**Product**
A toy humanoid robot for children from three years. It moves about, turns and dances by remote control or from its own program.

**Why**
Parents want a robot that looks alive for the price of a toy car.

**What it does**
- Travels with a walking look and turns on the spot, while head and arms move
- Follows a hand held in front, answers a pat on the head, plays sounds and replays 50 programmed steps
- Lets a child pose its arms and hands, or force them, without harm

**Targets**
- 100,000 a year
- Cost at our gate: 9 US dollars, without handset and box
- At most 300 mm high, 150 mm wide and 140 mm deep, arms down, anywhere in its step
- At most 600 g
- 0.15 to 0.3 m/s, so that a three-year-old can catch it
- 3.7 V rechargeable supply, rated at 3 W; one hour of play per charge

**Safety**
- EN 71-1, ASTM F963 and EN 62115
- No breakage or loose parts under a 90 N pull on anything a child can grip, or on a toe, or under a 0.45 N m twist of head or leg
- Battery reached only with a tool; whatever closes it stays attached

**Use**
Indoors, on tables and hard floors.

**Must work with**
- Our infrared handset (940 nm, 38 kHz), from any side
- A USB micro-B lead, 5 V, whose plug body measures 10.6 x 8.5 mm

**Maker**
A toy moulder with hand-assembly benches.
- Moulds should open straight; each side core must be justified
- Assembly with screwdrivers and small presses, no welding line and no adjusting by skilled staff

## Design

**Does it have to step?**

The first question is whether the robot lifts its feet. With the feet 60 mm apart, standing on one of them puts the weight 30 mm off that ankle. At the 600 g limit this is 0.6 x 9.81 x 0.03 = 0.18 N m, and each leg would need at least two driven joints with position feedback. Nine dollars won't buy that. One motor shuffling both feet is cheap, but it can't turn on the spot.

So the feet roll. Each boot has its own motor, a driven roller and an idler 45 mm ahead of it. Both motors together slide the robot, opposed they spin it, and pulsed in turn they push one boot ahead of the other. Tables and hard floors allow small rollers: they stand 2 mm below the sole, and skids at toe and heel, 0.7 mm off the floor, catch a tilt.

The stride can also move the upper body. Motors for neck and shoulders would make five in all, with three more gearboxes and drivers. I take those motions from the thighs instead, through moulded links. The price is that head and arms can't move on their own.

**The drive in the boot**

A 130-size motor is 25 mm long. I lay it across the boot, so its shaft is parallel to the axle and plain spur gears will do. The boot becomes 56 mm wide, and two of them fit easily within 150 mm.

Three stages of module 0.5, 8:28, 9:32 and 9:36, give 49.8:1. At 8,000 rpm the 24 mm wheel runs at 8,000/49.8/60 x π x 0.024 = 0.20 m/s. Two stages of similar ratio would run at about 0.7 m/s, too fast to catch. A worm would save gears, but it locks when a child pushes the robot along; spur gears turn back.

From 0.6 mN m at the motor, with a tenth lost at each mesh, the axle gets 0.6 x 49.8 x 0.73 = 22 mN m, or 1.8 N of push per boot. The driver limits the current to 0.2 V/0.47 Ω = 0.43 A, which allows 39 mN m. That puts 39/9 = 4.3 N on an output tooth, little for a 2.5 mm face. Acetal and nylon gears alternate, so every mesh pairs two plastics. The two middle gears run on bought 2 mm pins, and the axle runs in greased ABS. The axle is cold-headed from wire, since turning 200,000 a year would waste both time and steel.

**Keeping the torso up on free knees**

A thigh on two plain pivots would fold. I make it one bar of a parallelogram, 40 mm from knee to hip, with a levelling link 13 mm in front. Boot and torso then keep their angle, with the torso leaning forward by 5°. A slot in the thigh ends the swing at about 14° each way.

The 90 N pull on a toe sizes this link. Gripped over its skid, the toe is pulled 51.5 mm ahead of the knee, so at full stride the link carries 90 x 51.5/(13 x cos 14°) = 367 N if pulled straight up, and 90 x 84/(13 x cos 14°) = 599 N if pulled forward and up, square to the line from knee to skid. An acetal bar of 6 x 3.8 mm buckles at π² x 2,800 x 27.4/40² = 473 N, too little for the second. At 3 mm thick it would buckle at about 230 N. The link's upper pin stands 14.3 mm out of the pelvis and sees 599 x 14.3/12.3 = 700 MPa from the link. Mild steel would bend, so it is a bought hardened dowel of 5 mm. A second dowel runs through both hips. A leg pulled sideways at the sole, 100 mm below the hip, puts up to 90 x 100/12.3 = 730 MPa into it, so it is hardened too.

**From stride to head and arms**

A rocker lies across the pelvis, with a ball at each end in a forked lever on each hip. One thigh therefore goes forward as the other goes back, and the rocker's shaft turns the head by about 20° each way. A 0.45 N m twist of the head can fall on one ball with 0.45/0.009 = 50 N, which puts 50 x 2.5/4.2 = 30 MPa into its arm where that is 3.5 mm thick. Acetal takes that. The shaft has a second bearing, a sleeve 14 mm high on the pelvis, because the centring spring pulls it sideways. That spring balances part of the weight that spreads the legs; gear drag must hold the rest.

A rod from each thigh rocks a crank at the shoulder. If crank and arm were one piece, a child forcing the arm would break the rod. Two springy pawls on the crank therefore drive an 18-tooth wheel on the arm's hub and click over it. The fists turn against an O-ring.

**Shells that open straight**

At this volume everything plastic is injection moulded. The skins are ABS, which polishes well and takes tapping screws and cement. Limbs, torso and head are split, so that each half draws straight from its seam, and joints are trapped between halves as moulded bearings. Side cores remain where a hole crosses the mould's pull: the crown's receiver hole, the cheeks' lugs and the bore of the neck. Gear drives, links, rods, hubs and fists serve either side, which saves moulds.

An ear sits 22 mm behind the two lugs that hold its cheek to the head's screws. If fingers can grip it, a 90 N pull would bend these lugs with 90 x 22 = 1,980 N mm, or some 270 MPa. So each cheek has a third lug behind the ear, on a 5 mm peg of the rear shell. The peg takes 90 x 22/40.3 = 49 N, which bends it at 49 x 3.3/12 = 13 MPa and the end of its 2 mm lug at about 15 MPa. The cheeks therefore go in before the rear shell shuts the head.

Without a welding line I rely mostly on screws: 61 of them, of 7 and 10 mm but for two. Those two hold the battery door. They are necked and driven through tight holes, so they stay in it.

**Supply, sensing and wires**

The cell is a protected 3.7 V, 550 mAh type behind that door, with 1.5 mm to swell. The charging well is 12.5 x 9.2 mm and takes the plug body. The handset's receiver stands on the crown. As the head leans forward, its tip is 1.6 mm below the crown's top, which hides it from a level handset behind; it must move up or back. A foil under the crown feels the pat. In the chest, two emitters and a receiver look out through separate opaque tubes, so the receiver sees only what a hand sends back.

Two wires run from each motor up through knee and hip. They are tied beside the motor and slack at both pivots. Seven go through the hollow neck and six to the chest board. All plug into one main board. The speaker has a three-way plug with an empty middle way, so it can't be swapped with a motor's.

**Building it**

Gearboxes go into boots, boots into thighs, and thighs onto the pelvis halves. Both dowels stand in the left leg and guide the right one on. The rear torso shell then lies on its back. Speaker, main board, arms, legs and head are laid in from the open side and plugged in, and the chest closes over them with five screws. The cell goes in last. For service, its door or those five screws give access to the torso.

**Check against the brief**

- Size: met. 265 mm high and 128 mm wide; 101 mm of boot plus 19 mm of stride makes 120 mm deep, within 300, 150 and 140 mm.
- Mass: to be tested by weighing. The pieces add up to about 500 g, and 100 g more would still pass.
- Speed: 0.20 m/s at the rated load by calculation. Unloaded, on a full 4.2 V cell, it nears 0.20/(1 - 0.6/2) x 4.2/3.7 = 0.32 m/s, so the controller must cap it; to be tested.
- Power: not shown yet, as play comes within a tenth of 3 W on estimated loads. Motors 1.75 W, lamps 0.3 W, logic 0.2 W and speaker 0.5 W make about 2.8 W. To be measured in play, and when both motors labour at their limit, as they alone would then take 3.1 W. The controller reads the drop over the driver's two sense resistors and pulses both motors down to 2.0 W, which makes 2.0 + 1.0 = 3.0 W with the other loads. This costs speed but no push, as two motors of 4.7 Ω, stalled at the limit, take only 2 x 0.43² x 4.7 = 1.7 W.
- One hour: to be tested. 2.0 Wh lasts 1.3 h at a mean of 1.5 W, but only about 45 minutes at 2.8 W. The mean must stay below 2.0 W, or the cell must grow.
- 90 N pull: missed at the toe, the rest to be tested. Behind the ears, pegs and lugs see no more than about 15 MPa. For a pull straight up, the link has only 1.3 times the strength it needs, and less than 1.2 times if the pull is at the very tip of the toe. Forward and up, it would buckle, so it must be thicker than 3.8 mm. A sideways pull on a fist presses the thin shoulder rib at about 24 MPa, and near 30 at the fingertips, which is hard on ABS, so this 1.8 mm rib must be widened if the test marks it.
- 0.45 N m twist: 30 MPa in the rocker's arms; to be tested on the whole linkage.
- Posing by hand: the pawls should slip at about 35 mN m; to be tested.
- Battery access: met. Two captive screws, opened with a screwdriver.
- Handset from any side: missed for a level handset behind, so the receiver must move up or back.
- Walking look, hand following, pat, sounds, stored steps and the standards: to be tested. USB plug: met, 10.6 x 8.5 mm in a well of 12.5 x 9.2 mm.
- Cost: not costed. Two motors, links instead of servos, shared inner pieces and a headed axle serve it; 61 screws work against it. Parts, moulding and assembly must be priced against the 9 dollars.

Two more points stay open. The compound gears and idlers are gated on a hub face that must be trimmed flush, and the gearboxes have no seals against hair and dust. Hair wound in can also hurt a child, so the controller cuts a motor that stays at its current limit for half a second, and leaves it off until the chest button is pressed. Before release, a test with a tress must show whether that is enough; if not, the axles need guards.

design.py (build123d, millimetres) builds the pieces and their assembly, and ends with product, the parts list, where each made piece names the folder of its shop programs. Its other words: bodies: what moves as one, the first standing still; joins: how the copies of a body hold; joints: a tree, each at 0 in the pose drawn; holds_by: the pair that keeps a setting, or hand, or load; loops: pins that close a linkage; couples: gears, screws, belts and cables; followers: pushed along until they touch; rolls: how it runs on the floor; springs: their two ends; cables: drawn only; order: each copy with the way it comes from, and how far; show: about six seconds of the product at work; along: threaded on before the wire is fixed; limbs: a latch, tab or flap that bends as part of its piece; yearly: how many are made in a year; spec: the ratings, loads, sizes and flows of such a product; drives: what moves each axis. Part 1 of 4:

FILE: design.py
"""Programmable humanoid toy robot.

Each boot rolls on a geared motor. When one boot runs ahead of the other, the thighs swing;
a rocker in the pelvis turns that stride into a turn of the head, and two rods swing the arms.
The robot faces -Y. Limbs are drawn for its left side (+X) and mirrored.
The infrared handset that is sold with it is a product of its own, and is left out.
"""
import math
from bisect import bisect
from functools import cache
from itertools import accumulate

from build123d import *


OUT, IN, REAR, FRONT, UP, DOWN = (1, 0, 0), (-1, 0, 0), (0, 1, 0), (0, -1, 0), (0, 0, 1), (0, 0, -1)

# ---------------------------------------------------------------- moulding and screws
WALL = 1.8  # limbs
BODY_WALL = 2.0  # head and torso
THIN_WALL = 1.6  # floors, seats and ribs
DRAFT = 0.7
PIN_DRAFT = 0.55
SHELL_DRAFT = 1.5
SHUT_OFF = 3  # an opening's edge leans so much where the halves of the mould meet along it
CORNER_R, THIN_CORNER_R, RIB_ROOT_R = 0.8, 0.7, 0.5  # inside corners
GATE_WELL_D, GATE_ROOM = 2.6, 0.7  # room for what is left of a gate
LIP_HEIGHT = 1.2
RUNNING = 0.2  # play of a moulded journal, which runs greased
SCREW_D, SCREW_HEAD_D, SCREW_HEAD_H = 2.3, 4.4, 1.9
SHORT_SCREW, LONG_SCREW = 7, 10  # each bites two diameters or more
PILOT_D, SCREW_HOLE_D, WELL_D, BOSS_D, TUBE_D, NEST = 1.9, 2.6, 5.0, 5.0, 7.4, 1.0
CAPTIVE_SCREW, CAPTIVE_NECK, CAPTIVE_NECK_D = 12, 6.5, 1.6  # its thread can't drop back through the battery door
KEY_D, KEY_DEPTH, KEY_PLAY = 2.8, 1.4, 0.14  # two pegs keep each black cap from turning

# ---------------------------------------------------------------- skeleton and pose
LEG_X = 30
KNEE_Z = 67
THIGH_LENGTH = 40
STRIDE = 7.5
STRIDE_LIMIT = 14
LEAN = 5  # the torso leans forward about the hips
HIP_Z = KNEE_Z + THIGH_LENGTH * math.cos(math.radians(STRIDE))
SHOULDER_Z = 56  # above the hips
NECK_Z = 77.4  # underside of the head, above the hips
ARM_X = 50  # seam of the arm
WRIST_Y, WRIST_Z, ELBOW_BEND = -11, -42.5, 35
ARM_SWING = 70  # each way from the middle

# ---------------------------------------------------------------- head, from its underside on the neck axis
# z, half width, depth and fullness in front, depth and fullness behind
SKULL = ((0, 11.5, 20, 2.2, 12, 2.2), (2, 18, 28, 2.4, 17, 2.2), (8, 27.5, 36, 2.9, 24, 2.3), (17, 34, 39, 3.4, 31, 2.5),
         (29, 37.5, 40.5, 3.7, 37.5, 2.8), (45, 38, 40.3, 3.7, 41, 3.1), (59, 37, 38, 3.6, 41, 3.1), (68, 34, 33, 3.3, 38, 2.9),
         (75, 27.5, 24, 2.9, 31, 2.6), (78.5, 20, 17, 2.5, 23, 2.3), (80.3, 12, 11, 2.2, 14, 2), (80.8, 7, 6, 2, 8, 2))
# z, half width, depth, fullness
BROW = ((53, 6, 35, 2.2), (59, 12, 39.3, 2.3), (64, 20, 39.2, 2.5), (69, 25.5, 38.2, 2.8), (76.5, 20, 37, 3.7), (79.3, 14.5, 36, 4), (80.2, 10, 33.5, 3.8))
# outlines are bands round circles (u, v, radius); a negative radius is an inside corner
VISOR_SIDE = ((8.1, 33, 23.3), (22, 59.3, 9), (24.5, 74, -5), (9.2, 72.7, 5))
VISOR_CHIN = (0, 49, 40)
VISOR_GAP = 0.15
VISOR_LIFT, VISOR_GATE_WIDTH = 0.7, 2  # its skirt ends so far off the bulkhead, and is gated under the chin
BEZEL, BEZEL_TOP, CREASE_WIDTH, CREASE_DEPTH = 3.2, 56, 0.6, 0.4  # a crease runs round the visor
FACE_FLOOR_Y = -25.3  # bulkhead behind the visor
VISOR_SCREWS = ((0, 22), (15, 62), (-15, 62))
LENS_Z, LENS_Y, LENS_RING_D, LENS_D = 67.3, -39.3, 11.5, 8.4
EYE_X, EYE_Z, DOT_PITCH, DOT_D = 16.7, 47.2, 2.8, 2.2
EYE_DOTS = (".ooooo.", "ooooooo", "oooo..o", "oooo..o", ".ooooo.")  # from the nose outward
EYE_SCREWS = ((0, EYE_Z - 4.5), (0, EYE_Z + 4.5))
EYE_BOARD_Y = -19.6
EYE_BOARD_SIZE = (52, 16.5)
EYE_LAMPS = (EYE_X - 4.5, EYE_X + 4.5)
PAD_PITCH = 2.9  # of the holes that wires are soldered into
DIFFUSER = 1.2
TIE_POST, TIE_POST_D, TIE_Y, TIE_BORE = (13.7, 36), 3, -9, 5.2  # the head's wires are tied here
EYE_PADS = [(TIE_POST[0] + (k - 3) * PAD_PITCH, EYE_Z - 5) for k in range(7)]
TOUCH_PAD, *DOME_PADS = [(5.5 + (3 - k) * PAD_PITCH, EYE_Z + 5) for k in range(4)]
DOME_Y, DOME_D, DOME_FOOT_Z, DOME_FLANGE = -28.4, 5, 73.8, 1  # the handset's receiver stands out of the crown
DOME_LEAD = (0, 68)  # hole in the bulkhead
FOIL_Y, FOIL_SIZE = -10, (20, 12, 0.15)  # touch electrode under the crown
HEAD_SCREWS = ((21.5, 23), (-21.5, 23), (21.5, 59.5), (-21.5, 59.5))
HEAD_JOINT_Y, LUG = -8, 2
# z, from y, to y, depth, fullness
CHEEK = ((11, -38, 34, 32.5, 2.9), (20, -43, 39, 37, 2.9), (32, -46, 44, 40, 2.8), (45, -46, 45, 41, 2.7), (57, -45, 44, 39.7, 2.7), (69, -42, 40, 35, 2.6))
EAR_Y, EAR_Z, EAR_X, EAR_D, EAR_TOE = 15, 44.5, 36, 32, 14
CHEEK_OUTLINE = ((-15.5, 22.5, 7.5), (0, 44.3, 30), (EAR_Y, EAR_Z, 20.3), (0, 55.6, 10), (-11, 51, 12))
CHEEK_RIM_X, CHEEK_GAP = 26.5, 0.3
CATCH_X, CATCH_Y, CATCH_PLAY = 20, 33.3, 0.3  # behind each ear, a peg of the rear shell enters a third lug of the cheek
CAP_POCKET = 3.4  # the screw boss of a black cap sinks so far into its seat

# ---------------------------------------------------------------- torso, from the hip axis
TORSO = ((-23.5, 8, 10, 2.2, 8, 2.2), (-22, 15, 19, 2.4, 15, 2.4), (-17, 23.5, 28, 2.7, 22, 2.6), (-8, 30.5, 35, 2.8, 29, 3),
         (3, 34.5, 39, 2.8, 35, 3.4), (17, 37, 42, 2.9, 40, 4), (34, 39, 44.5, 3, 43, 4.5), (46, 40, 45.7, 3, 44.5, 5),
         (58, 40.5, 45, 3, 45, 5), (68, 39.5, 42.5, 3, 44.5, 5), (73, 37, 39.5, 3, 42, 5), (75.5, 33, 36, 3, 38, 5), (76, 30, 33, 3, 35, 5))
TORSO_TOP = TORSO[-1][0]
BELT_Z, BELT_WIDTH, BELT_PROUD = 17.5, 3.4, 0.8
CHEST_PANEL = ((-7, 48.5, 4.3), (7, 48.5, 4.3), (18.5, 78, 2.5), (-18.5, 78, 2.5))
GROOVE_WIDTH, GROOVE_DEPTH = 0.8, 0.5
BUTTON_Z, BUTTON_D, BUTTON_Y = 56, 12.4, -46
SWITCH_GAP, SWITCH_TRAVEL = 0.4, 0.3  # the gap keeps the switch open at any tolerance
BUTTON_TRAVEL = SWITCH_GAP + SWITCH_TRAVEL
WINDOW_Z, WINDOW_PITCH, WINDOW_D, APERTURE_D = 34.6, 10.3, 7.8, 5.4
WINDOW_FLANGE = 1.8
RECEIVER_ROOM = (5.8, 8.6)  # takes the receiver with its solder joints
COLLAR_Y = -40.8  # button and windows seat here
CHEST_BOARD_Y, CHEST_BOARD_Z, CHEST_BOARD_SIZE = -32, 46, (30, 34)
CHEST_SCREWS = ((11, 47), (-11, 47))
CHEST_PADS = [(-3 + (k // 2 - 1) * PAD_PITCH, 44 + (0.5 - k % 2) * PAD_PITCH) for k in range(6)]
CHEST_POST, CHEST_TIE_Y = (-19.5, 40), -22  # the chest board's wires are tied here
CROTCH_X = 11.5  # on the seam; it widens from there
HIP_OPENING = ((-27, -30, 7), (22, -30, 7), (12.5, 3.1, 9.8), (0, -46, 60), (-13.7, 3.4, 9.8))
TORSO_JOINT_Y = -19
TOP_SCREWS = ((19, 68.5), (-19, 68.5))
WAIST_SCREWS = ((19, 25), (-19, 25))
CROTCH_SCREWS = ((0, -15),)
CROTCH_JOINT_Y = -11
EAR_PEG_D = 4.6  # the pelvis is laid on three pegs of the rear shell
SHOULDER_JOURNAL_D, SHOULDER_COLLAR_D, SHOULDER_STUB_D = 14, 17.6, 8.4
SHOULDER_IN_X, SHOULDER_OUT_X, SHOULDER_RIB_X, SHOULDER_RIB = 37.7, 41.1, 25.75, 1.8
ARM_LUG_R, ARM_LEDGE, ARM_STOP_X, ARM_STOP_RISE = 14, 3.2, 34.95, 2.5
NECK_D, NECK_BORE, NECK_FLANGE_D = 16, 11.5, 20
BAY_Z, BAY_SIZE, BAY_CORNER, BAY_FLOOR_Y = 50.5, (47, 22), 0.8, 32.2  # leaves the cell 1.5 to swell at its nearest corner
DOOR_SIZE, DOOR_SEAT_Y, DOOR_SCREW_X = (62, 25), 39.4, 27.3
DOOR_GATE = (DOOR_SCREW_X - 0.5, DOOR_SEAT_Y, BAY_Z + 7)  # under the door, over a well in its seat
CELL_SIZE, CELL_PLAY, CELL_PAD = (37, 20.4, 8), 0.7, (24, 4, 14)  # 802035 lithium cell with its protection board
CELL_X = CELL_PLAY + (CELL_SIZE[0] - BAY_SIZE[0]) / 2
USB_Z, USB_WELL, USB_FLOOR_Y = 31.7, (12.5, 9.2), 33  # takes the 10.6 x 8.5 overmould of a USB micro-B plug
USB_SHELL, USB_PLAY = (8, 2.9), 0.4
POWER_Z, POWER_WELL, POWER_FLOOR_Y = 68.3, (14, 6.4), 40.6  # the on/off switch lies in a well above the door
POWER_BODY, POWER_KNOB, POWER_KNOB_HEIGHT, POWER_TRAVEL, POWER_PITCH, POWER_PIN_HOLE = (12.7, 6.7, 6.4), 3.9, 11, 3.8, 4.7, 1.5  # SS-12D10
MAIN_BOARD_Y, MAIN_BOARD_Z, MAIN_BOARD_SIZE = 26.4, 46.5, (48, 33.5)
MAIN_SCREWS = ((20, 34), (-20, 34), (10.3, 68))  # none points at the cell
SPEAKER_Z, SPEAKER_D, SPEAKER_H, SPEAKER_Y, SPEAKER_SCREW_X = 10.5, 27, 4.8, 28.4, 18.5
SPEAKER_PAD, SPEAKER_PAD_SQUEEZE = (12, 6, 1), 0.3
SPEAKER_CLAMP_Y = SPEAKER_Y - SPEAKER_H - SPEAKER_PAD[2] * (1 - SPEAKER_PAD_SQUEEZE)
BOARD = 1.6
BOARD_HOLE_D = 2.7

# ---------------------------------------------------------------- linkage
LINK_SPACING = 13  # the levelling link stands so far in front of hip and knee
LINK_X, LINK_WIDTH, LINK_THICKNESS, LINK_EYE_D, LINK_SLEEVE_D = -2.2, 6, 3.8, 7.8, 8.2  # from the seam of the leg
ROD_X, ROD_WIDTH, ROD_THICKNESS = -1.7, 4.2, 2.6  # likewise
PIN_D, PIN_PLAY, PIN_END_PLAY, LINK_PIN_LENGTH, HIP_AXLE_LENGTH = 5, 0.1, 0.3, 60, 65  # two hardened dowels cross the pelvis
HIP_JOURNAL_D, HIP_THRUST_D, HIP_TUBE_D, HIP_TUBE_JOINT_X, HIP_SCREW_R = 14, 16.4, 7.9, -2.5, 4.8
DRIVE_D, DRIVE_FLATS, DRIVE_LENGTH = 13.6, 9.2, 3.4  # two-flat end of the hip
SPLINE = (((0, -4.6, 2.3), (0, 4.2, 2.7)), ((-4.6, 0, 2.3), (4.6, 0, 2.3)))  # four lobes drive the arm; the wide one clocks it
SPLINE_LENGTH, SPLINE_FLOOR, SPLINE_SCREW_R = 4.9, 2, 4.4
PELVIS_X, PELVIS_PLATE = 13.5, 2.4
PELVIS = ((-13, -4.5, 6), (12, -4.5, 6), (14.5, 18, 4.5), (-23, 18, 4.5), (-25.5, -1, 4.5))
PELVIS_TOP, PELVIS_BEARING, PELVIS_GUIDE, GUIDE_DROP = 22.5, 3.3, 3, 1.4
NECK_SLEEVE, NECK_SLEEVE_BORE = 14, 9.2  # stands on the pelvis, round the neck lever's shank
PELVIS_SCREWS = ((-22.5, 18.5), (14.5, 18.5), (-25.5, -1))
ROCKER_ARM, ROCKER_Z, BALL_D = 9, 12.6, 4
ROCKER_TAIL, SPRING_PEG_Y, SPRING_PEG_Z = 9, -22.5, 10
SPRING_D, SPRING_WIRE, SPRING_COILS = 3.7, 0.5, 14
NECK_LEVER_D, NECK_LEVER_FLATS, NECK_FORK_Z, NECK_FORK_WIDTH = 7.2, 5, 59, 4.5
ROD_PEG_R, CRANK_R, CRANK_PIN_D, CRANK_PIN_LENGTH, CRANK_PIN_DEPTH = 13, 9.75, 2.5, 6, 3.4
ROD_SLANT = math.degrees(math.asin((ROD_PEG_R + CRANK_R) / SHOULDER_Z))
ROD_LENGTH = SHOULDER_Z * math.cos(math.radians(ROD_SLANT))
CRANK_X, STAR_X = 29.8, 31.65
STAR_D, STAR_TEETH, STAR_DEPTH = 14, 18, 0.9
PAWL_LENGTH, PAWL_THICKNESS, PAWL_NOSE_D, PAWL_PRELOAD = 12, 1.3, 1.8, 0.2

# ---------------------------------------------------------------- arm, from the shoulder axis on its seam
# z, from y, to y, depth and fullness outside, depth and fullness inside
ARM = ((-54, -30, -8.5, 8, 2, 8, 2), (-42, -21.5, 0.5, 9, 2, 8.7, 2), (-35, -15.5, 7, 11.5, 2.1, 8.4, 2.1), (-28, -11.5, 10.5, 13, 2.2, 8, 2.3),
       (-21, -10.5, 11, 13.3, 2.3, 8, 2.4), (-15, -10.5, 11.5, 13.2, 2.4, 8, 2.7), (-9, -13, 12.5, 13, 2.6, 8.5, 3.6), (0, -15, 13.5, 12, 2.8, 8.7, 4.5),
       (7, -13.5, 13, 9.7, 2.8, 8.7, 4.5), (12.5, -9, 9, 6, 2.5, 8.3, 3.4), (14.7, -4, 3.5, 2.5, 2, 6.5, 2.6))
FOREARM = ((-54, -30.2, -8.3, 8.2, 2, 8.2, 2), (-42, -21.7, 0.7, 9.3, 2, 8.9, 2), (-35, -15.9, 7.5, 12, 2.1, 8.7, 2.1), (-28, -12.2, 11.2, 13.8, 2.2, 8.6, 2.3),
           (-21, -11.4, 11.9, 14.2, 2.3, 8.7, 2.4))
ARM_SCREWS = ((0.5, -17.5), (-2.5, -31.5))
SHOULDER_CAP_X, SHOULDER_CAP_Y, SHOULDER_CAP_D, SHOULDER_CAP_TILT = 8.4, -1, 21, 17
ARM_SOCKET_X = -8.7
ARM_RIBS, ARM_RIB, ARM_RIB_TOP, ARM_RIB_ENDS = (-5.5, 6.5), 2.1, 5.5, (5.5, -26)  # they carry a sideways pull into the socket
WRIST_D, WRIST_FLANGE_D, WRIST_WALL = 8, 10.4, 2
O_RING_BORE, O_RING_CORD, O_RING_SQUEEZE = 6.5, 1, 0.2
FIST_LENGTH, FIST_D, BAND_D, BAND_WIDTH, CUFF_LENGTH, DIAL_D, DIAL_X = 24.8, 19.4, 19.6, 4.6, 11, 10, 11.8
PALM_R, PALM_X, PALM_Z = 14, 5.2, -19.6  # the hollow of the hand

# ---------------------------------------------------------------- thigh, from the knee axis on its seam
THIGH = ((-4, -21.8, 24, 17, 6, 17.3, 6), (13, -21.6, 24, 16, 5.5, 17, 6), (28, -20.5, 22, 12, 4.6, 16, 6), (40, -20, 20, 7, 4.2, 16, 6),
         (49, -17.8, 17.8, 4, 4, 16, 6), (56, -12, 12, 3, 4, 15.7, 5.5), (59, -6.3, 6.3, 2.8, 4, 15.3, 5), (59.7, -3.5, 3.5, 2.7, 4, 15, 4.5))
THIGH_HEM = 0.8
THIGH_STEP, THIGH_STEP_X = (15, 29), 14.6  # the inner side steps in above the knee
THIGH_PANELS, THIGH_PANEL_X, PANEL_PROUD = ((1.2, 13), (19.5, 34)), 10.5, 0.8
KNEE_D, KNEE_IN_X, KNEE_OUT_X, KNEE_CAP_X, KNEE_JOURNAL_D = 24.5, 14.2, 19.6, 23.6, 8
KNEE_KEY_R = 7.4

# ---------------------------------------------------------------- boot, from the floor under the knee axis
SOLE = ((2, -56, 43, 27.2, 2.8), (4, -57, 44, 28.2, 2.8), (14.8, -56.6, 43.8, 28, 2.8), (16, -55.6, 42.8, 27, 2.8))
FOOT = ((10, -54, 41, 25.4, 2.8), (20, -52.7, 40, 24.6, 2.8), (26, -50, 38.5, 23.3, 2.8), (31, -44, 35, 21, 2.8), (34.5, -35, 28, 16.5, 2.8), (36.5, -24, 18, 10, 2.8))
SHIN = ((22, -21.5, 32, 20.5, 4.5), (40, -21.3, 24.5, 18.3, 5.5), (52, -21.2, 19.5, 17.4, 6), (60.5, -21, 16.2, 17, 6), (62, -20.2, 15.2, 16.2, 6))
TOE_CAP = ((-60, 13, 1), (48, 13, 1), (48, 31, 1), (28, 30, 2), (18, 23, -3), (-21, 24, -4), (-32, 23, 3), (-60, 25.8, 1))
SHIN_PANEL = ((-2, 34, 1), (10.3, 34, 1), (12.1, 53.8, -0.8), (13.3, 55.8, 0.8), (13.3, 60, 0.8), (-2, 60, 1))
ANKLE_Z, ANKLE_D, ANKLE_FACE_D, ANKLE_X, ANKLE_DISC_D, ANKLE_RECESS = 34, 25, 18.5, 23.6, 11.4, 0.8
ANKLE_PEG = 3  # of the disc
TONGUE = ((-LINK_SPACING + 1, 61, 5.5), (2.5, 60, 5), (0, KNEE_Z, 8), (-LINK_SPACING, KNEE_Z, 5.5))
TONGUE_X, TONGUE_WALL = 10.5, 1.35
BOOT_SCREWS = ((-51, 8.5), (-16, 54.5), (34, 8.5))
SKIDS, SKID_X, SKID_Z = (-51.5, 38.5), 6, 0.7
LEAD_POST, LEAD_TIE_X = (-13, 31), -6  # the motor's wires are tied here

# ---------------------------------------------------------------- foot drive
MODULE, PRESSURE_ANGLE, SHIFT, BACKLASH, CENTRE_PLAY = 0.5, 20, 0.35, 0.03, 0.05
PINION_TEETH, FIRST_TEETH, SECOND_TEETH, OUTPUT_TEETH = 8, (28, 9), (32, 9), 36
FACE_WIDTH, GEAR_GAP = 2.5, 0.4
SECOND_AT = MODULE * (OUTPUT_TEETH + SECOND_TEETH[1]) / 2 + CENTRE_PLAY
FIRST_AT = SECOND_AT + MODULE * (SECOND_TEETH[0] + FIRST_TEETH[1]) / 2 + CENTRE_PLAY
MOTOR_AT = FIRST_AT + MODULE * (FIRST_TEETH[0] + PINION_TEETH) / 2 + CENTRE_PLAY
GEAR_PLANES = [0.6 + k * (FACE_WIDTH + GEAR_GAP) for k in range(3)]
GEAR_ROOM, CASE_WALL, CASE_SIDE, CRADLE_LENGTH = 9.5, 1.5, 1.2, 14
CASE_X, CASE_TILT = 7.5, 8
CASE_SCREWS = ((-12.6, 0), (MOTOR_AT + 1.8, 5.8), (MOTOR_AT + 1.8, -5.8))
CASE_PEG_D, CASE_PEG = 5, 2.4
END_PLAY, MOTOR_END_PLAY = 0.4, 0.2  # behind a pin, and behind the motor
CRUSH = 0.08  # six ribs in the cradle grip the motor
SHAFT_D, SHAFT_BORE, PRESS_BORE, GEAR_PIN_LENGTH, IDLER_PIN_LENGTH = 2, 2.1, 1.95, 12, 20
AXLE_FROM, AXLE_TO, AXLE_JOURNAL_D = -18.5, 11.5, 3
MOTOR_D, MOTOR_FLATS, MOTOR_LENGTH, MOTOR_NOSE_D, MOTOR_TAIL_D, MOTOR_SHAFT_END = 20.1, 15.1, 25, 6.15, 10, 9.4  # 130 size
MOTOR_EDGE_R = 0.8  # of its drawn can
MOTOR_RPM, MOTOR_TORQUE, MOTOR_STALL, MESH_EFFICIENCY = 8000, 0.0006, 0.002, 0.9  # its speed behind the driver
CELL_VOLTS, MOTOR_OHMS, SENSE_OHMS, SENSE_VOLTS = 3.7, 4.7, 0.47, 0.2  # the driver chops the current when its sense resistor drops so much
AXLE_Y, TYRE_D, RIM_D, ROLLER_WIDTH = 8, 24, 19, 10
TYRE_STRETCH, RIM_RIBS, RIDGE_WIDTH, RIDGE_HEIGHT = 0.05, 12, 1.6, 0.7
TYRE_ROOM = 1.5  # beside the roller, in the sole
IDLER_Y, IDLER_D = -37, 11
IDLER_CORE_D, IDLER_CORE_DEPTH = 1.4, 14.5  # a narrower hole cores its bosses out behind the pin

# ---------------------------------------------------------------- plugs, JST PH of 2 mm pitch
WIRE_D, SIGNAL_WIRE_D = 1, 0.7
PLUG_PITCH, SOCKET_DEPTH, SOCKET_HEIGHT, PLUG_HEIGHT = 2, 4.5, 6, 8
# name: ways, x and z on the main board, face, turn. The speaker's has a third, empty way, so that it and a motor's can't be swapped.
SOCKETS = {"left motor": (2, 12.5, 33, "front", 0), "right motor": (2, -12.5, 33, "front", 0), "speaker": (3, -19.5, 43, "front", 90),
           "head": (7, 13.5, 60, "front", 0), "chest": (6, -13, 60, "front", 0), "cell": (2, 19.5, BAY_Z, "rear", 90)}


# ================================================================ sketches and plain features
def tan(degrees):
    return math.tan(math.radians(degrees))


def polar(radius, degrees):
    return radius * math.cos(math.radians(degrees)), radius * math.sin(math.radians(degrees))


def back(way):
    return tuple(-c for c in way)


def spot(way, level, u, v):
    """A point so far along that way's axis; u and v are the other two coordinates, in order."""
    return Vector(level, u, v) if way[0] else Vector(u, level, v) if way[1] else Vector(u, v, level)


def grown(circles, by):
    return [(u, v, r + by) for u, v, r in circles]


def swung(circles, turn):
    return [(*polar(math.hypot(u, v), turn + math.degrees(math.atan2(v, u))), r) for u, v, r in circles]


def corners(width, height, radius, u=0.0, v=0.0):
    """The circles of a rounded rectangle."""
    a, b = width / 2 - radius, height / 2 - radius
    return [(u - a, v - b, radius), (u + a, v - b, radius), (u + a, v + b, radius), (u - a, v + b, radius)]


def band(way, level, circles):
    """The closed line that a band takes round the circles, counter-clockwise."""
    normals = []
    for (u0, v0, r0), (u1, v1, r1) in zip(circles, [*circles[1:], circles[0]]):
        normals.append(math.atan2(v1 - v0, u1 - u0) - math.acos((r0 - r1) / math.hypot(u1 - u0, v1 - v0)))
    on = lambda c, a: spot(way, level, c[0] + c[2] * math.cos(a), c[1] + c[2] * math.sin(a))
    edges = []
    for k, circle in enumerate(circles):
        start, end = normals[k - 1], normals[k]
        sweep = (end - start) % math.tau if circle[2] > 0 else -((start - end) % math.tau)
        edges.append(Edge.make_three_point_arc(on(circle, start), on(circle, start + sweep / 2), on(circle, end)))
        edges.append(Edge.make_line(on(circle, end), on(circles[(k + 1) % len(circles)], end)))
    return Wire(edges)


def sketch(way, level, circles):
    return Face(band(way, level, circles))


def prism(way, level, circles, length, draft=DRAFT):
    """That outline, extruded along the way. It narrows by the draft, or widens if this is negative."""
    if not draft:
        return Solid.extrude(sketch(way, level, circles), Vector(way) * length)
    return Solid.make_loft([band(way, level, circles), band(way, level + sum(way) * length, grown(circles, -length * tan(draft)))], ruled=True)


def rounded(body, way, radius=CORNER_R):
    """The body with the edges of its far end rounded. Taken out of a piece, it leaves a round inside corner."""
    body = body.solid()
    return body.fillet(radius, body.faces().sort_by(Axis((0, 0, 0), way))[-1].edges())


def section(points):
    """A half section (radius, height) to revolve about Z. A point that stands in a list of its own is the middle of an arc."""
    edges, at, rest = [], points[0], [*points[1:], points[0]]
    place = lambda p: (p[0], 0, p[1])
    while rest:
        step = rest.pop(0)
        to = rest.pop(0) if isinstance(step, list) else step
        edges.append(Edge.make_three_point_arc(place(at), place(step[0]), place(to)) if isinstance(step, list) else Edge.make_line(place(at), place(to)))
        at = to
    return Face(Wire(edges))


def turned(at, way, points):
    """That half section, revolved about the way from a point."""
    across = Vector(way).cross(Vector(0.3, 0.5, 0.8)).normalized()
    return Solid.revolve(section(points), 360, Axis.Z).moved(Plane(at, x_dir=across, z_dir=way).location)


def peg(at, way, d, length, draft=DRAFT):
    return turned(at, way, [(0, 0), (d / 2, 0), (d / 2 - length * tan(draft), length), (0, length)])


def bore(at, way, d, depth, lead=0.3, draft=0.0):
    """A hole with a lead-in."""
    return turned(at, way, [(0, -0.5), (d / 2 + lead, -0.5), (d / 2 + lead, 0), (d / 2, lead), (d / 2 - depth * tan(draft), depth), (0, depth)])


def slab(x0, x1, y0, y1, z0, z1):
    return Solid.make_box(abs(x1 - x0), abs(y1 - y0), abs(z1 - z0), Plane((min(x0, x1), min(y0, y1), min(z0, z1))))


def beyond(way, level=0.0, reach=150):
    """All that lies past that level, along the way."""
    return slab(*(c for k in way for c in ((level, level + k * reach) if k else (-reach, reach))))


def boss(at, way, length, d=BOSS_D):
    """A screw boss, from its tip back to its wall."""
    return turned(at, way, [(0, 0), (d / 2 - 0.3, 0), (d / 2, 0.3), (d / 2 + length * tan(DRAFT), length), (0, length)])


def pilot(at, way, depth):
    return bore(at, way, PILOT_D, depth, 0.3, PIN_DRAFT)


def tube(at, way, length, nest=NEST):
    """The pillar round a screw's well, from the joint back to its wall. The mating boss nests in its tip."""
    tip = [(0, 0), (BOSS_D / 2 + 0.05, 0), (BOSS_D / 2 + 0.25, -nest), (TUBE_D / 2, -nest)] if nest else [(0, 0), (TUBE_D / 2, 0)]
    return turned(at, way, [*tip, (TUBE_D / 2 + length * tan(DRAFT), length), (0, length)])


def well(at, way, length, hole=SCREW_HOLE_D):
    """The screw's hole through the joint, and the well that its head lies in."""
    return turned(at, way, [(0, -0.5), (hole / 2, -0.5), (hole / 2, THIN_WALL), (WELL_D / 2, THIN_WALL), (WELL_D / 2 + length * tan(DRAFT), length), (0, length)])


def flatted(d, flats, corner, turn=0.0):
    """The circles of a round with two flats; its length lies along the turn."""
    v = flats / 2 - corner
    u = math.sqrt((d / 2 - corner) ** 2 - v ** 2) + 0.01
    return swung([(-u, -v, corner), (u, -v, corner), (0, 0, d / 2), (u, v, corner), (-u, v, corner), (0, 0, d / 2)], turn)


def two_flats(way, level, length, turn, play=0.0, draft=DRAFT):
    """The two-flat end that carries a joint's torque; with play, its socket."""
    return prism(way, level, grown(flatted(DRIVE_D, DRIVE_FLATS, 0.5, turn), play), length, draft)


def lobes(way, level, length, turn, more=0.0, draft=DRAFT):
    """The four-lobed end that carries an arm; with more."""
    return [prism(way, level, grown(swung(bar, turn), more), length, draft) for bar in SPLINE]


def arc_slot(way, level, centre, radius, start, end, width, length):
    """A curved slot with round ends."""
    on = lambda r, a: spot(way, level, centre[0] + polar(r, a)[0], centre[1] + polar(r, a)[1])
    tip = lambda a, turn: on(radius, a) + spot(way, 0, *polar(width / 2, a + turn))
    near, far, middle = radius - width / 2, radius + width / 2, (start + end) / 2
    arcs = ((on(far, start), on(far, middle), on(far, end)), (on(far, end), tip(end, 90), on(near, end)),
            (on(near, end), on(near, middle), on(near, start)), (on(near, start), tip(start, -90), on(far, start)))
    return Solid.extrude(Face(Wire([Edge.make_three_point_arc(*arc) for arc in arcs])), Vector(way) * length)


def clipped(features, outside):
    """Bosses and ribs, ended in the wall that they stand on."""
    return [solid for feature in features for solid in (feature - outside).solids()]


# ================================================================ sculpted bodies
def spacing(a, b):
    return math.hypot(b[0] - a[0], max(abs(v - u) for u, v in zip(a[1:4], b[1:4])))


@cache
def through(rows):
    """Closely spaced rows on curves that pass through the given ones and never overshoot them."""
    steps = [spacing(a, b) for a, b in zip(rows, rows[1:])]
    rates = [[(v - u) / h for u, v in zip(a, b)] for a, b, h in zip(rows, rows[1:], steps)]
    slopes = [rates[0], *([2 * p * q / (p + q) if p * q > 0 else 0 for p, q in zip(a, b)] for a, b in zip(rates, rates[1:])), rates[-1]]
    fine = []
    for k, h in enumerate(steps):
        count = math.ceil(h / 0.3)
        for t in (i / count for i in range(count)):
            fine.append([(1 + 2 * t) * (1 - t) ** 2 * a + t * (1 - t) ** 2 * h * p + t * t * (3 - 2 * t) * b + t * t * (t - 1) * h * q
                         for a, b, p, q in zip(rows[k], rows[k + 1], slopes[k], slopes[k + 1])])
    return [*fine, list(rows[-1])]


def between(rows, column, value):
    """The row at which that rising column has the value."""
    k = min(max(bisect(rows, value, key=lambda r: r[column]), 1), len(rows) - 1)
    a, b = rows[k - 1], rows[k]
    t = min(max((value - a[column]) / (b[column] - a[column]), 0), 1)
    return [u + (v - u) * t for u, v in zip(a, b)]


def inset(fine, wall):
    """The rows of the surface that lies one wall further in (further out, if the wall is negative)."""
    reach, way = abs(wall), math.copysign(1, wall)
    z0, z1 = fine[0][0], fine[-1][0]
    rows = []
    for row in fine:
        z = z0 + wall + (row[0] - z0) * (z1 - z0 - 2 * wall) / (z1 - z0)
        ring = [(between(fine, 0, z + reach * math.sin(a)), reach * math.cos(a)) for a in (math.pi * k / 32 for k in range(-16, 17))]
        edge = lambda column, sign: sign * way * min(way * sign * r[column] - gap for r, gap in ring)
        rows.append([z, edge(1, -1), edge(2, 1), max(edge(3, 1), 0.5), ring[16][0][4]])
    return rows


def depth_at(rows, u, z):
    """How far the skin stands from the parting there."""
    _, start, end, depth, fullness = between(through(rows), 0, z)
    share = abs(2 * u - start - end) / (end - start)
    high = depth
    for _ in range(4):
        high = depth * max(1 - (share / (1 - tan(SHELL_DRAFT) * high * 2 / (end - start))) ** fullness, 0) ** (1 / fullness)
    return high


def arch(middle, across, rise, fullness, past):
    """Half an outline that stands on the parting: fullness 2 is an ellipse, 6 nearly square. It leans in by its draft."""
    turns = [k * math.pi / 400 for k in range(401)]
    highs = [abs(math.sin(t)) ** (2 / fullness) if 0 < k < 400 else 0 for k, t in enumerate(turns)]
    lean = min(tan(SHELL_DRAFT) * rise.length / across.length, 0.5)
    under = rise.normalized() * past
    fine = [middle - under * (1 - h) + rise * h + across * ((1 - lean * h) * math.copysign(abs(math.cos(t)) ** (2 / fullness), math.cos(t))) for t, h in zip(turns, highs)]
    run = [0, *accumulate((b - a).length for a, b in zip(fine, fine[1:]))]
    spots = [(bisect(run, s := run[-1] * k / 16) - 1, s) for k in range(1, 16)]
    points = [fine[0], *(fine[i] + (fine[i + 1] - fine[i]) * ((s - run[i]) / (run[i + 1] - run[i])) for i, s in spots), fine[-1]]
    ways = [((rise + under) * way - across * lean).normalized() * (run[-1] / 16) for way in (1, -1)]
    return Wire([Edge.make_spline(points, ways, parameters=list(range(17)), scale=False), Edge.make_line(points[-1], points[0])])


@cache
def sculpt(rows, pull, wall=0.0, past=0.0):
    """Half a smooth body, lofted up Z through rows (z, from, to, depth, fullness). It stands on the plane through the origin that is square to the pull.
    wall: the surface so far inside. past: it runs on so far beyond the parting."""
    fine = inset(through(rows), wall) if wall else through(rows)
    run = [0, *accumulate(spacing(a, b) for a, b in zip(fine, fine[1:]))]
    fine = [[*row, s] for row, s in zip(fine, run)]
    count = min(3 * len(rows), 30)
    even = [between(fine, 5, run[-1] * k / (count - 1)) for k in range(count)]
    side = Vector(REAR) if pull[0] else Vector(OUT)
    wires = []
    for z, start, end, depth, fullness, _ in even:
        share = (z - even[0][0]) / (even[-1][0] - even[0][0])
        rise = (Vector(pull) + Vector(UP) * (tan(1) * ((1 - share) ** 3 - share ** 3))) * depth
        wires.append(arch(side * ((start + end) / 2) + Vector(0, 0, z), side * ((end - start) / 2), rise, fullness, past))
    return Solid.make_loft(wires)


def half_rows(rows, way):
    """The rows of the half that lies on that side."""
    if way[1]:
        return tuple((row[0], -row[1], row[1], *(row[2:4] if way == FRONT else row[4:6])) for row in rows)
    return tuple((*row[:3], *(row[3:5] if way == OUT or len(row) == 5 else row[5:7])) for row in rows)


def skin(rows, way, wall=0.0, past=0.0):
    return sculpt(half_rows(rows, way), way, wall, past)


def room(rows, way, wall):
    return skin(rows, way, wall, 1.0)


def skin_depth(rows, way, u, z):
    return depth_at(half_rows(rows, way), u, z)


def outside_of(way, *bodies):
    """What lies on that side of the parting and outside the bodies."""
    return beyond(way, 0.2 * sum(way)).cut(*bodies)


def parting_face(rows, way, wall):
    return max(skin(rows, way, wall).faces().filter_by(Axis((0, 0, 0), way)), key=lambda face: face.area)


def rim(rows, outer, inner, start, end):
    """A ring that follows the parting, between two depths under the skin."""
    ring = lambda wall, a, b: Solid.extrude(parting_face(rows, FRONT, wall), Vector(REAR) * (b - a)).moved(Pos(0, a, 0))
    return ring(outer, start, end) - ring(inner, start - 1, end + 1)


def lip(rows):
    """The tongue on the rim of a front shell."""
    return rim(rows, 1.0, BODY_WALL - 0.1, 0, LIP_HEIGHT)


def rebate(rows, past=0.3):
    """The step in the rim of a rear shell that takes the tongue. It runs so far past the wall, through what stands on it."""
    return rim(rows, 0.9, BODY_WALL + past, -1, LIP_HEIGHT + 0.2)


# ================================================================ black caps
def cap_plane(at, way):
    """Its X lies along the tilt."""
    way = Vector(way).normalized()
    return Plane(at, x_dir=Vector(OUT) - way * way.X, z_dir=way)


def cap_keys(d):
    return [side * (d / 2 - 3.2) for side in (1, -1)]


def cap_pad(plane, d):
    """The wall behind a cap's seat."""
    low = -CAP_POCKET - THIN_WALL
    return turned(plane.origin, plane.z_dir, [(0, low), (BOSS_D / 2 + 1, low), (BOSS_D / 2 + 2.4, -THIN_WALL), (d / 2 + 1, -THIN_WALL), (d / 2 + 4.5, 6), (0, 6)])


def cap_seat(plane, d):
    """The recess that a cap lies in, with the pocket for its boss. Its walls slope by more than the seat is tilted."""
    return turned(plane.origin, plane.z_dir, [(0, -CAP_POCKET), (BOSS_D / 2 + 0.1, -CAP_POCKET), (BOSS_D / 2 + 1.1, 0), (d / 2 - 0.4, 0), (d / 2 + 2.6, 8), (0, 8)])


def cap_holes(plane, d):
    """For the cap's screw and its two pegs. They run along the mould's pull, so they are long in the way of the tilt."""
    keys = [[plane.from_local_coords((u, 0, z)) for z in (0.2, -KEY_DEPTH - 0.4)] for u in cap_keys(d)]
    return [peg(plane.origin - plane.z_dir * (CAP_POCKET + THIN_WALL / 2) - Vector(OUT) * 2, OUT, SCREW_HOLE_D + 0.5, 4, 0),
            *(prism(OUT, ends[0].X - 3.5, [(p.Y, p.Z, (KEY_D + KEY_PLAY) / 2) for p in ends], 5, 0) for ends in keys)]


def black_cap(d, edge, crown):
    """A domed cap with a bead round it, and a screw boss and two pegs under it."""
    r, face = d / 2, d / 2 - 1.8
    middle = edge + (crown - edge) * 0.75
    with BuildPart() as cap:
        revolve(section([(0, crown), [(face / 2, middle)], (face, edge), (face + 0.3, edge + 0.3), (r - 0.5, edge + 0.3), (r, edge - 0.2), (r, edge - 0.9), (r - 0.6, 0),
                         (face - 0.3, 0), (face - 0.4, edge - 1.3), [(face / 2, middle - 1.4)], (0, crown - 1.4)]), Axis.Z)
        add(boss((0, 0, -CAP_POCKET), UP, CAP_POCKET + crown - 1))
        add([boss((u, 0, -KEY_DEPTH), UP, KEY_DEPTH + edge - 0.3, KEY_D) for u in cap_keys(d)])
        add(pilot((0, 0, -CAP_POCKET), UP, CAP_POCKET + crown - 1.1), mode=Mode.SUBTRACT)
    return cap.part


# ================================================================ head
def visor_outline(gap):
    return grown([VISOR_CHIN, *VISOR_SIDE, *((-u, v, r) for u, v, r in VISOR_SIDE[::-1])], gap)


def eye_dots():
    return [(side * (EYE_X + (column - 3) * DOT_PITCH), EYE_Z + (2 - row) * DOT_PITCH)
            for side in (1, -1) for row, line in enumerate(EYE_DOTS) for column, mark in enumerate(line) if mark == "o"]


def face_body(wall=0.0, past=0.0):
    """The front of the skull with its brow."""
    return skin(SKULL, FRONT, wall, past) + skin(BROW, FRONT, wall, -3.0)


def cheek_windows():
    window = prism(OUT, 20, grown(CHEEK_OUTLINE, CHEEK_GAP), 25, 0)
    return [window, window.mirror(Plane.YZ)]


def neck_hole():
    return [peg((0, 0, -1), UP, NECK_D + 0.1, 6, 0), prism(UP, -1, corners(NECK_D + 3.5, 3.1, 0.3), 6, 0)]


def eye_opening(side):
    return corners(7 * DOT_PITCH + 0.4, 5 * DOT_PITCH + 0.4, 3, side * EYE_X, EYE_Z)


def dome_hole(length=10):
    return peg((0, DOME_Y, DOME_FOOT_Z), UP, DOME_D + 0.05, length, -PIN_DRAFT)


def dome_seat(more=0.0, draft=DRAFT):
    """A block on the bulkhead that the receiver's flange stops on."""
    return prism(FRONT, FACE_FLOOR_Y + 0.5, grown(corners(DOME_D + 2.8, 3.8, 0.5, 0, DOME_FOOT_Z + DOME_FLANGE + 1.9), more), FACE_FLOOR_Y - DOME_Y + 4.3 + more / 2, draft)


def dome_notch():
    """For that block, in the visor's skirt."""
    return dome_seat(0.6, SHUT_OFF)


def bezel_crease():
    ring = prism(FRONT, -20, visor_outline(BEZEL + CREASE_WIDTH), 25, 0) - prism(FRONT, -19, visor_outline(BEZEL), 27, 0)
    return (ring & beyond(DOWN, BEZEL_TOP)) - skin(SKULL, FRONT).moved(Pos(0, CREASE_DEPTH, 0))


def chin_pocket(more=0.0):
    """Cores out the chin under the visor's well."""
    pocket = room(SKULL, FRONT, BODY_WALL + 0.1 - more) & prism(FRONT, FACE_FLOOR_Y + 3, corners(29 + more, 14 + more, 1, 0, 5), 14)
    return pocket - prism(FRONT, FACE_FLOOR_Y + 4, visor_outline(1.4 - more), 16, -DRAFT)


def gate_window():
    """In the foot of the visor's well, where the visor has its gate."""
    chin = VISOR_CHIN[1] - VISOR_CHIN[2]
    return prism(FRONT, FACE_FLOOR_Y + THIN_WALL + 1, corners(VISOR_GATE_WIDTH + 4, 4.4, 0.8, 0, chin - 1), THIN_WALL + VISOR_LIFT + 3, SHUT_OFF)


def baffle(side):
    """Keeps the light of an eye's lamps on its way to the diffuser."""
    slope = Plane((side * EYE_X, -33.1, 0), z_dir=(side * 0.27, -1, 0))
    return prism(FRONT, FACE_FLOOR_Y + 0.5, grown(eye_opening(side), 1.4), 14, PIN_DRAFT).split(slope, Keep.BOTTOM)


def make_head_front():
    floor_back, board = FACE_FLOOR_Y + THIN_WALL, EYE_BOARD_Y - BOARD
    visor_well = prism(FRONT, FACE_FLOOR_Y, visor_outline(0), 20, -DRAFT).cut(baffle(1), baffle(-1))
    with BuildPart() as head:
        add(face_body())
        add(bezel_crease(), mode=Mode.SUBTRACT)
        for hollow in (room(SKULL, FRONT, BODY_WALL), skin(BROW, FRONT, BODY_WALL, -3.0)):
            add(rounded(hollow & beyond(REAR, floor_back), FRONT), mode=Mode.SUBTRACT)
        add(chin_pocket(), mode=Mode.SUBTRACT)
        add(lip(SKULL))
        add([rounded(visor_well, REAR), *cheek_windows(), *neck_hole()], mode=Mode.SUBTRACT)
        add(gate_window(), mode=Mode.SUBTRACT)
        add(dome_seat())
        add(dome_hole(), mode=Mode.SUBTRACT)
        add([prism(FRONT, floor_back + 1, eye_opening(side), 17, -PIN_DRAFT) for side in (1, -1)], mode=Mode.SUBTRACT)
        add([boss((x, HEAD_JOINT_Y, z), FRONT, HEAD_JOINT_Y - floor_back + 0.5) for x, z in HEAD_SCREWS])
        add([boss((x, board, z), FRONT, board - floor_back + 0.5) for x, z in EYE_SCREWS])
        add(boss(spot(REAR, TIE_Y + 3, *TIE_POST), FRONT, TIE_Y + 3.5 - floor_back, TIE_POST_D))
        add([peg((x, FACE_FLOOR_Y + 0.5, z), FRONT, BOSS_D - 0.6, 3.8) for x, z in EYE_SCREWS])
        add([pilot((x, HEAD_JOINT_Y, z), FRONT, HEAD_JOINT_Y - floor_back) for x, z in HEAD_SCREWS], mode=Mode.SUBTRACT)
        add([pilot((x, board, z), FRONT, 6.1) for x, z in EYE_SCREWS], mode=Mode.SUBTRACT)
        add([peg((x, floor_back + 1, z), FRONT, SCREW_HOLE_D, 4, 0) for x, z in (*VISOR_SCREWS, DOME_LEAD)], mode=Mode.SUBTRACT)
    return head.part


def head_tubes():
    return [(x, HEAD_JOINT_Y + LUG, z) for x, z in HEAD_SCREWS]


def cheek_pegs():
    """The tips of the pegs that hold the cheeks behind the ears."""
    return [(x, CATCH_Y - LUG / 2 - 0.5, EAR_Z) for x in (CATCH_X, -CATCH_X)]


def make_head_rear():
    with BuildPart() as head:
        add(skin(SKULL, REAR))
        add([room(SKULL, REAR, BODY_WALL), rebate(SKULL)], mode=Mode.SUBTRACT)
        add([*cheek_windows(), *neck_hole()], mode=Mode.SUBTRACT)
        # the cheeks' pegs are tied by a rib, and cored out
        catches = [boss(at, REAR, 20) for at in cheek_pegs()] + [prism(REAR, CATCH_Y + LUG / 2 + 0.6, corners(2 * CATCH_X, 1.2, 0.3, 0, EAR_Z), 20, -DRAFT)]
        add(clipped([*(tube(at, REAR, 50, 0) for at in head_tubes()), *catches], outside_of(REAR, room(SKULL, REAR, 1.0))))
        add([*(well(at, REAR, 52) for at in head_tubes()), *(pilot(at, REAR, 5) for at in cheek_pegs())], mode=Mode.SUBTRACT)
    return head.part


def eye_pips():
    return [peg((x, 4.5 - skin_depth(SKULL, FRONT, x, z), z), FRONT, DOT_D + 9 * tan(PIN_DRAFT), 6.5, PIN_DRAFT) for x, z in eye_dots()]


@cache
def visor_shell():
    lens = (0, LENS_Y, LENS_Z)
    with BuildPart() as visor:
        add(face_body() & prism(FRONT, FACE_FLOOR_Y - VISOR_LIFT, visor_outline(-VISOR_GAP), 20))
        add(face_body(WALL, 1.0) & prism(FRONT, FACE_FLOOR_Y + 1, visor_outline(-VISOR_GAP - 1.3), 20), mode=Mode.SUBTRACT)
        add(turned(lens, REAR, [(0, 0), (LENS_RING_D / 2 - 0.5, 0), (LENS_RING_D / 2, 0.5), (LENS_RING_D / 2 + 0.1, 1.8), (LENS_RING_D / 2 - 0.3, 5.4), (0, 5.4)]))
        add(turned(lens, REAR, [(0, -1), (LENS_D / 2 + 0.2, -1), (LENS_D / 2 - 0.2, 3.8), (2.5, 3.8), (2.3, 2.6), (1.5, 2.6), (1.4, 3.4), (0, 3)]), mode=Mode.SUBTRACT)
        add(clipped([boss((x, FACE_FLOOR_Y, z), FRONT, 18) for x, z in VISOR_SCREWS], outside_of(FRONT, room(SKULL, FRONT, 1.0))))
        add([pilot((x, FACE_FLOOR_Y, z), FRONT, skin_depth(SKULL, FRONT, x, z) + FACE_FLOOR_Y - 2.4) for x, z in VISOR_SCREWS], mode=Mode.SUBTRACT)
        add(dome_notch(), mode=Mode.SUBTRACT)
    return visor.part


def make_visor():
    """Moulded over the diffuser, so that the face is smooth and has no gap round the dots."""
    with BuildPart() as visor:
        add(visor_shell())
        add(eye_pips(), mode=Mode.SUBTRACT)
    return visor.part


def diffuser_prism():
    return prism(FRONT, -26, corners(2 * EYE_X + 8 * DOT_PITCH, 6 * DOT_PITCH, 3, 0, EYE_Z), 16, 0)


def make_eye_diffuser():
    """A milky plate behind the visor. Its pips are the dots of the eyes, flush with the face."""
    with BuildPart() as plate:
        add([room(SKULL, FRONT, WALL) & diffuser_prism(), *eye_pips()])
        add(skin(SKULL, FRONT), mode=Mode.INTERSECT)
        add(room(SKULL, FRONT, WALL + DIFFUSER), mode=Mode.SUBTRACT)
    return plate.part


EAR_SEAT = cap_plane((EAR_X, EAR_Y, EAR_Z), (*polar(1, EAR_TOE), 0))


def cheek_lugs():
    return [(x, z) for x, z in HEAD_SCREWS if x > 0]


@cache
def make_left_cheek():
    with BuildPart() as cheek:
        add(skin(CHEEK, OUT) & prism(OUT, CHEEK_RIM_X, CHEEK_OUTLINE, 20, 1))
        add(rounded(skin(CHEEK, OUT, WALL) & prism(OUT, CHEEK_RIM_X - 1, grown(CHEEK_OUTLINE, -THIN_WALL), 20, 1), OUT) - cap_pad(EAR_SEAT, EAR_D), mode=Mode.SUBTRACT)
        add([cap_seat(EAR_SEAT, EAR_D), *cap_holes(EAR_SEAT, EAR_D)], mode=Mode.SUBTRACT)
        # two lugs that the head's screws pass through
        lugs = [prism(OUT, x - 3.2, corners(LUG - 0.08, 6, 0.3, HEAD_JOINT_Y + LUG / 2, z), 25, -PIN_DRAFT) for x, z in cheek_lugs()]
        # and one behind the ear, for a peg of the rear shell
        lugs.append(prism(OUT, CATCH_X - 5.2, corners(LUG, 9, 0.3, CATCH_Y, EAR_Z), 25, -PIN_DRAFT))
        add(clipped(lugs, outside_of(OUT, skin(CHEEK, OUT, 1.0, 1.0))))
        add([peg((x, HEAD_JOINT_Y - 1, z), REAR, SCREW_HOLE_D, LUG + 2, 0) for x, z in cheek_lugs()], mode=Mode.SUBTRACT)
        add(peg((CATCH_X, CATCH_Y - LUG, EAR_Z), REAR, BOSS_D + CATCH_PLAY, 2 * LUG, 0), mode=Mode.SUBTRACT)
    return cheek.part


def make_right_cheek():
    return mirror(make_left_cheek(), Plane.YZ)


def make_ear_disc():
    return black_cap(EAR_D, 2.2, 4.2)


SPIGOT_FOOT = NECK_FORK_Z + 9 - NECK_Z


def spigot_bore():
    """The wires' way, and two notches that slide over the neck lever's fork from the front."""
    return [peg((0, 0, SPIGOT_FOOT - 1), UP, NECK_BORE + 0.3, 16), prism(UP, SPIGOT_FOOT - 1, corners(NECK_FORK_WIDTH + 0.15, NECK_FLANGE_D + 4, 0.3), 4.8, 0)]

def make_neck_spigot():
    r, flange, seat = NECK_D / 2, NECK_FLANGE_D / 2, BODY_WALL
    low, collar = TORSO_TOP - NECK_Z - seat - 0.25, TORSO_TOP - NECK_Z + 0.02
    with BuildPart() as neck:
        revolve(section([(0, SPIGOT_FOOT), (r, SPIGOT_FOOT + 0.4), (r, low - 1.6), (flange, low - 1.45), (flange, low - 0.15), (r, low), (r, collar),
                         (flange, collar + 0.12), (flange, -0.14), (r, -0.02), (r, seat + 0.15), (flange, seat + 0.3),
                         (flange, seat + 1.6), (0, seat + 2.2)]), Axis.Z)
        extrude(sketch(UP, -0.6, corners(NECK_D + 3.2, 3, 0.3)), amount=seat + 1.4, dir=UP)  # keys it to the head
        add(spigot_bore(), mode=Mode.SUBTRACT)
    return neck.part


# ================================================================ torso
def hip_openings(way):
    """Where the thighs come out of that shell."""
    opening = prism(OUT, CROTCH_X - 1, HIP_OPENING, 35, 0).split(Plane((CROTCH_X, 0, 0), z_dir=(1, -tan(SHUT_OFF) * way[1], 0)), Keep.TOP)
    return [opening, opening.mirror(Plane.YZ)]


def belt(way):
    return skin(TORSO, way, -BELT_PROUD) & prism(way, 0, corners(100, BELT_WIDTH + 0.6, 0.8, 0, BELT_Z), 50, PIN_DRAFT)


def shoulder_pads(way):
    """Half the thrust ring under each arm."""
    ring = [(0, 0), (SHOULDER_COLLAR_D / 2, 0), (SHOULDER_COLLAR_D / 2, 1.65), (SHOULDER_JOURNAL_D / 2, 1.8), (0, 1.8)]
    return [turned(spot(side, side[0] * (SHOULDER_OUT_X - 1.8), 0, SHOULDER_Z), side, ring) & beyond(way) for side in (OUT, IN)]


def torso_room(way):
    """The hollow of a shell. A rib with rounded roots stands in it at each shoulder: the hub's inner bearing, which also keeps the rod on its pin."""
    ribs = [prism(way, -2 * way[1], corners(SHOULDER_RIB - 0.04, 28.4, 0.3, side * SHOULDER_RIB_X, SHOULDER_Z + 4.7), 50, -PIN_DRAFT) for side in (1, -1)]
    ceiling = Plane((0, 0, TORSO_TOP - BODY_WALL - 0.02), z_dir=(0, way[1] * tan(1), 1))
    hollow = room(TORSO, way, BODY_WALL).split(ceiling, Keep.BOTTOM).cut(*ribs).solid()
    on_rib = lambda at: abs(abs(at.X) - SHOULDER_RIB_X) < SHOULDER_RIB and at.Y * way[1] > 5
    return hollow.fillet(RIB_ROOT_R, [edge for edge in hollow.edges() if on_rib(edge.center()) and edge.center().Z > SHOULDER_Z])


def shoulder_ribs(way):
    """At each shoulder: the face for the hub's collar, and the ledge that stops its lug."""
    ribs = ((0, 2, SHOULDER_COLLAR_D + 0.4, SHOULDER_IN_X + 1, SHOULDER_Z),
            (SHOULDER_COLLAR_D / 2, 5, ARM_LEDGE, ARM_STOP_X + 2.5, SHOULDER_Z + ARM_STOP_RISE + ARM_LEDGE / 2 + 0.06))
    return [prism(way, way[1] * start, corners(width, height, 0.3, side * x, z), 48, -PIN_DRAFT) for start, width, height, x, z in ribs for side in (1, -1)]


def torso_bores():
    holes = [peg((0, 0, TORSO_TOP - 4), UP, NECK_D + RUNNING, 6, 0), peg((-SHOULDER_RIB_X - 2, 0, SHOULDER_Z), OUT, SHOULDER_STUB_D + RUNNING, 2 * SHOULDER_RIB_X + 4, 0)]
    return holes + [peg((side[0] * (SHOULDER_IN_X - 2), 0, SHOULDER_Z), side, SHOULDER_JOURNAL_D + RUNNING, 7, 0) for side in (OUT, IN)]


def torso_joints():
    """Each screw of the torso: x, y of the front boss's tip, z, and whether it clamps an ear of the pelvis."""
    return ([(x, TORSO_JOINT_Y, z, False) for x, z in TOP_SCREWS] + [(x, TORSO_JOINT_Y, z, True) for x, z in WAIST_SCREWS]
            + [(x, CROTCH_JOINT_Y, z, True) for x, z in CROTCH_SCREWS])


def torso_tubes():
    return [((x, y + LUG * ear, z), 0 if ear else NEST) for x, y, z, ear in torso_joints()]


def windows():
    return [k * WINDOW_PITCH for k in (-1, 0, 1)]


def chest_holes():
    """For the button, with its keyway, and for the three windows. They widen inward."""
    holes = [peg((0, COLLAR_Y + 1, BUTTON_Z), FRONT, BUTTON_D + 0.5, 9), prism(FRONT, COLLAR_Y + 1, corners(2.2, 4, 0.3, 0, BUTTON_Z - BUTTON_D / 2 + 0.8), 3.2, 0)]
    return holes + [peg((x, COLLAR_Y + 1, WINDOW_Z), FRONT, WINDOW_D + 0.3, 8) for x in windows()]


def countersink(x, z, d, width):
    """The dished edge of a hole in the chest, which follows the slope of the skin."""
    on = lambda u, v: Vector(u, -skin_depth(TORSO, FRONT, u, v), v)
    normal = (on(x + d / 2, z) - on(x - d / 2, z)).cross(on(x, z + d / 2) - on(x, z - d / 2)).normalized()
    rings = ((d / 2 - 0.6, -0.75 * width - 0.3), (d / 2 + 2 * width, 0.6 * width))
    return Solid.make_loft([Wire.make_circle(r, Plane(on(x, z) + Vector(FRONT) * rise, z_dir=normal)) for r, rise in rings])


def make_torso_front():
    outside = outside_of(FRONT, room(TORSO, FRONT, 0.7))
    face = CHEST_BOARD_Y - BOARD
    groove = prism(FRONT, -30, grown(CHEST_PANEL, GROOVE_WIDTH / 2), 20, 0) - prism(FRONT, -29, grown(CHEST_PANEL, -GROOVE_WIDTH / 2), 22, 0)
    with BuildPart() as torso:
        add([skin(TORSO, FRONT), belt(FRONT)])
        add((groove & beyond(DOWN, TORSO_TOP - 2.2)) - room(TORSO, FRONT, GROOVE_DEPTH), mode=Mode.SUBTRACT)
        add(torso_room(FRONT), mode=Mode.SUBTRACT)
        add([lip(TORSO) & beyond(DOWN, TORSO_TOP - 1.05), *shoulder_pads(FRONT)])
        add(hip_openings(FRONT), mode=Mode.SUBTRACT)
        # collars, bosses and ribs
        inner = [peg((0, COLLAR_Y, BUTTON_Z), FRONT, BUTTON_D + 5, 7, -DRAFT), prism(FRONT, COLLAR_Y, [(x, WINDOW_Z, WINDOW_D / 2 + 1.5) for x in windows()[::2]], 7, -DRAFT)]
        inner += [boss((x, face, z), FRONT, 14) for x, z in CHEST_SCREWS] + [boss((x, y, z), FRONT, 30, BOSS_D + ear) for x, y, z, ear in torso_joints()]
        add(clipped([*inner, *shoulder_ribs(FRONT), boss(spot(REAR, CHEST_TIE_Y + 3, *CHEST_POST), FRONT, 28, TIE_POST_D)], outside))
        add([pilot((x, y, z), FRONT, min(skin_depth(TORSO, FRONT, x, z) + y - 3, 20)) for x, y, z, _ in torso_joints()], mode=Mode.SUBTRACT)
        add([pilot((x, face, z), FRONT, skin_depth(TORSO, FRONT, x, z) + face - 2) for x, z in CHEST_SCREWS], mode=Mode.SUBTRACT)
        add([countersink(0, BUTTON_Z, BUTTON_D + 0.4, 1.3), *(countersink(x, WINDOW_Z, WINDOW_D + 0.2, 0.55) for x in windows())], mode=Mode.SUBTRACT)
        add(chest_holes() + torso_bores(), mode=Mode.SUBTRACT)
    return torso.part


def back_recesses():
    """Door seat, cell bay, and the wells for the charging plug and the on/off switch, as (floor, outline)."""
    return [(DOOR_SEAT_Y, corners(*DOOR_SIZE, 3, 0, BAY_Z)), (BAY_FLOOR_Y, corners(*BAY_SIZE, BAY_CORNER, 0, BAY_Z)),
            (USB_FLOOR_Y, corners(*USB_WELL, 2, 0, USB_Z)), (POWER_FLOOR_Y, corners(*POWER_WELL, 2, 0, POWER_Z))]


def door_screws():
    return [(side * DOOR_SCREW_X, DOOR_SEAT_Y, BAY_Z) for side in (1, -1)]


def door_pilot(at):
    """It begins with a free length, so that the captive screw lets go before its thread meets the door."""
    free = CAPTIVE_NECK - THIN_WALL
    return bore(at, FRONT, SCREW_HOLE_D + 0.1, free, draft=PIN_DRAFT) + pilot(Vector(at) + Vector(FRONT) * free, FRONT, CAPTIVE_SCREW - CAPTIVE_NECK + 0.7)
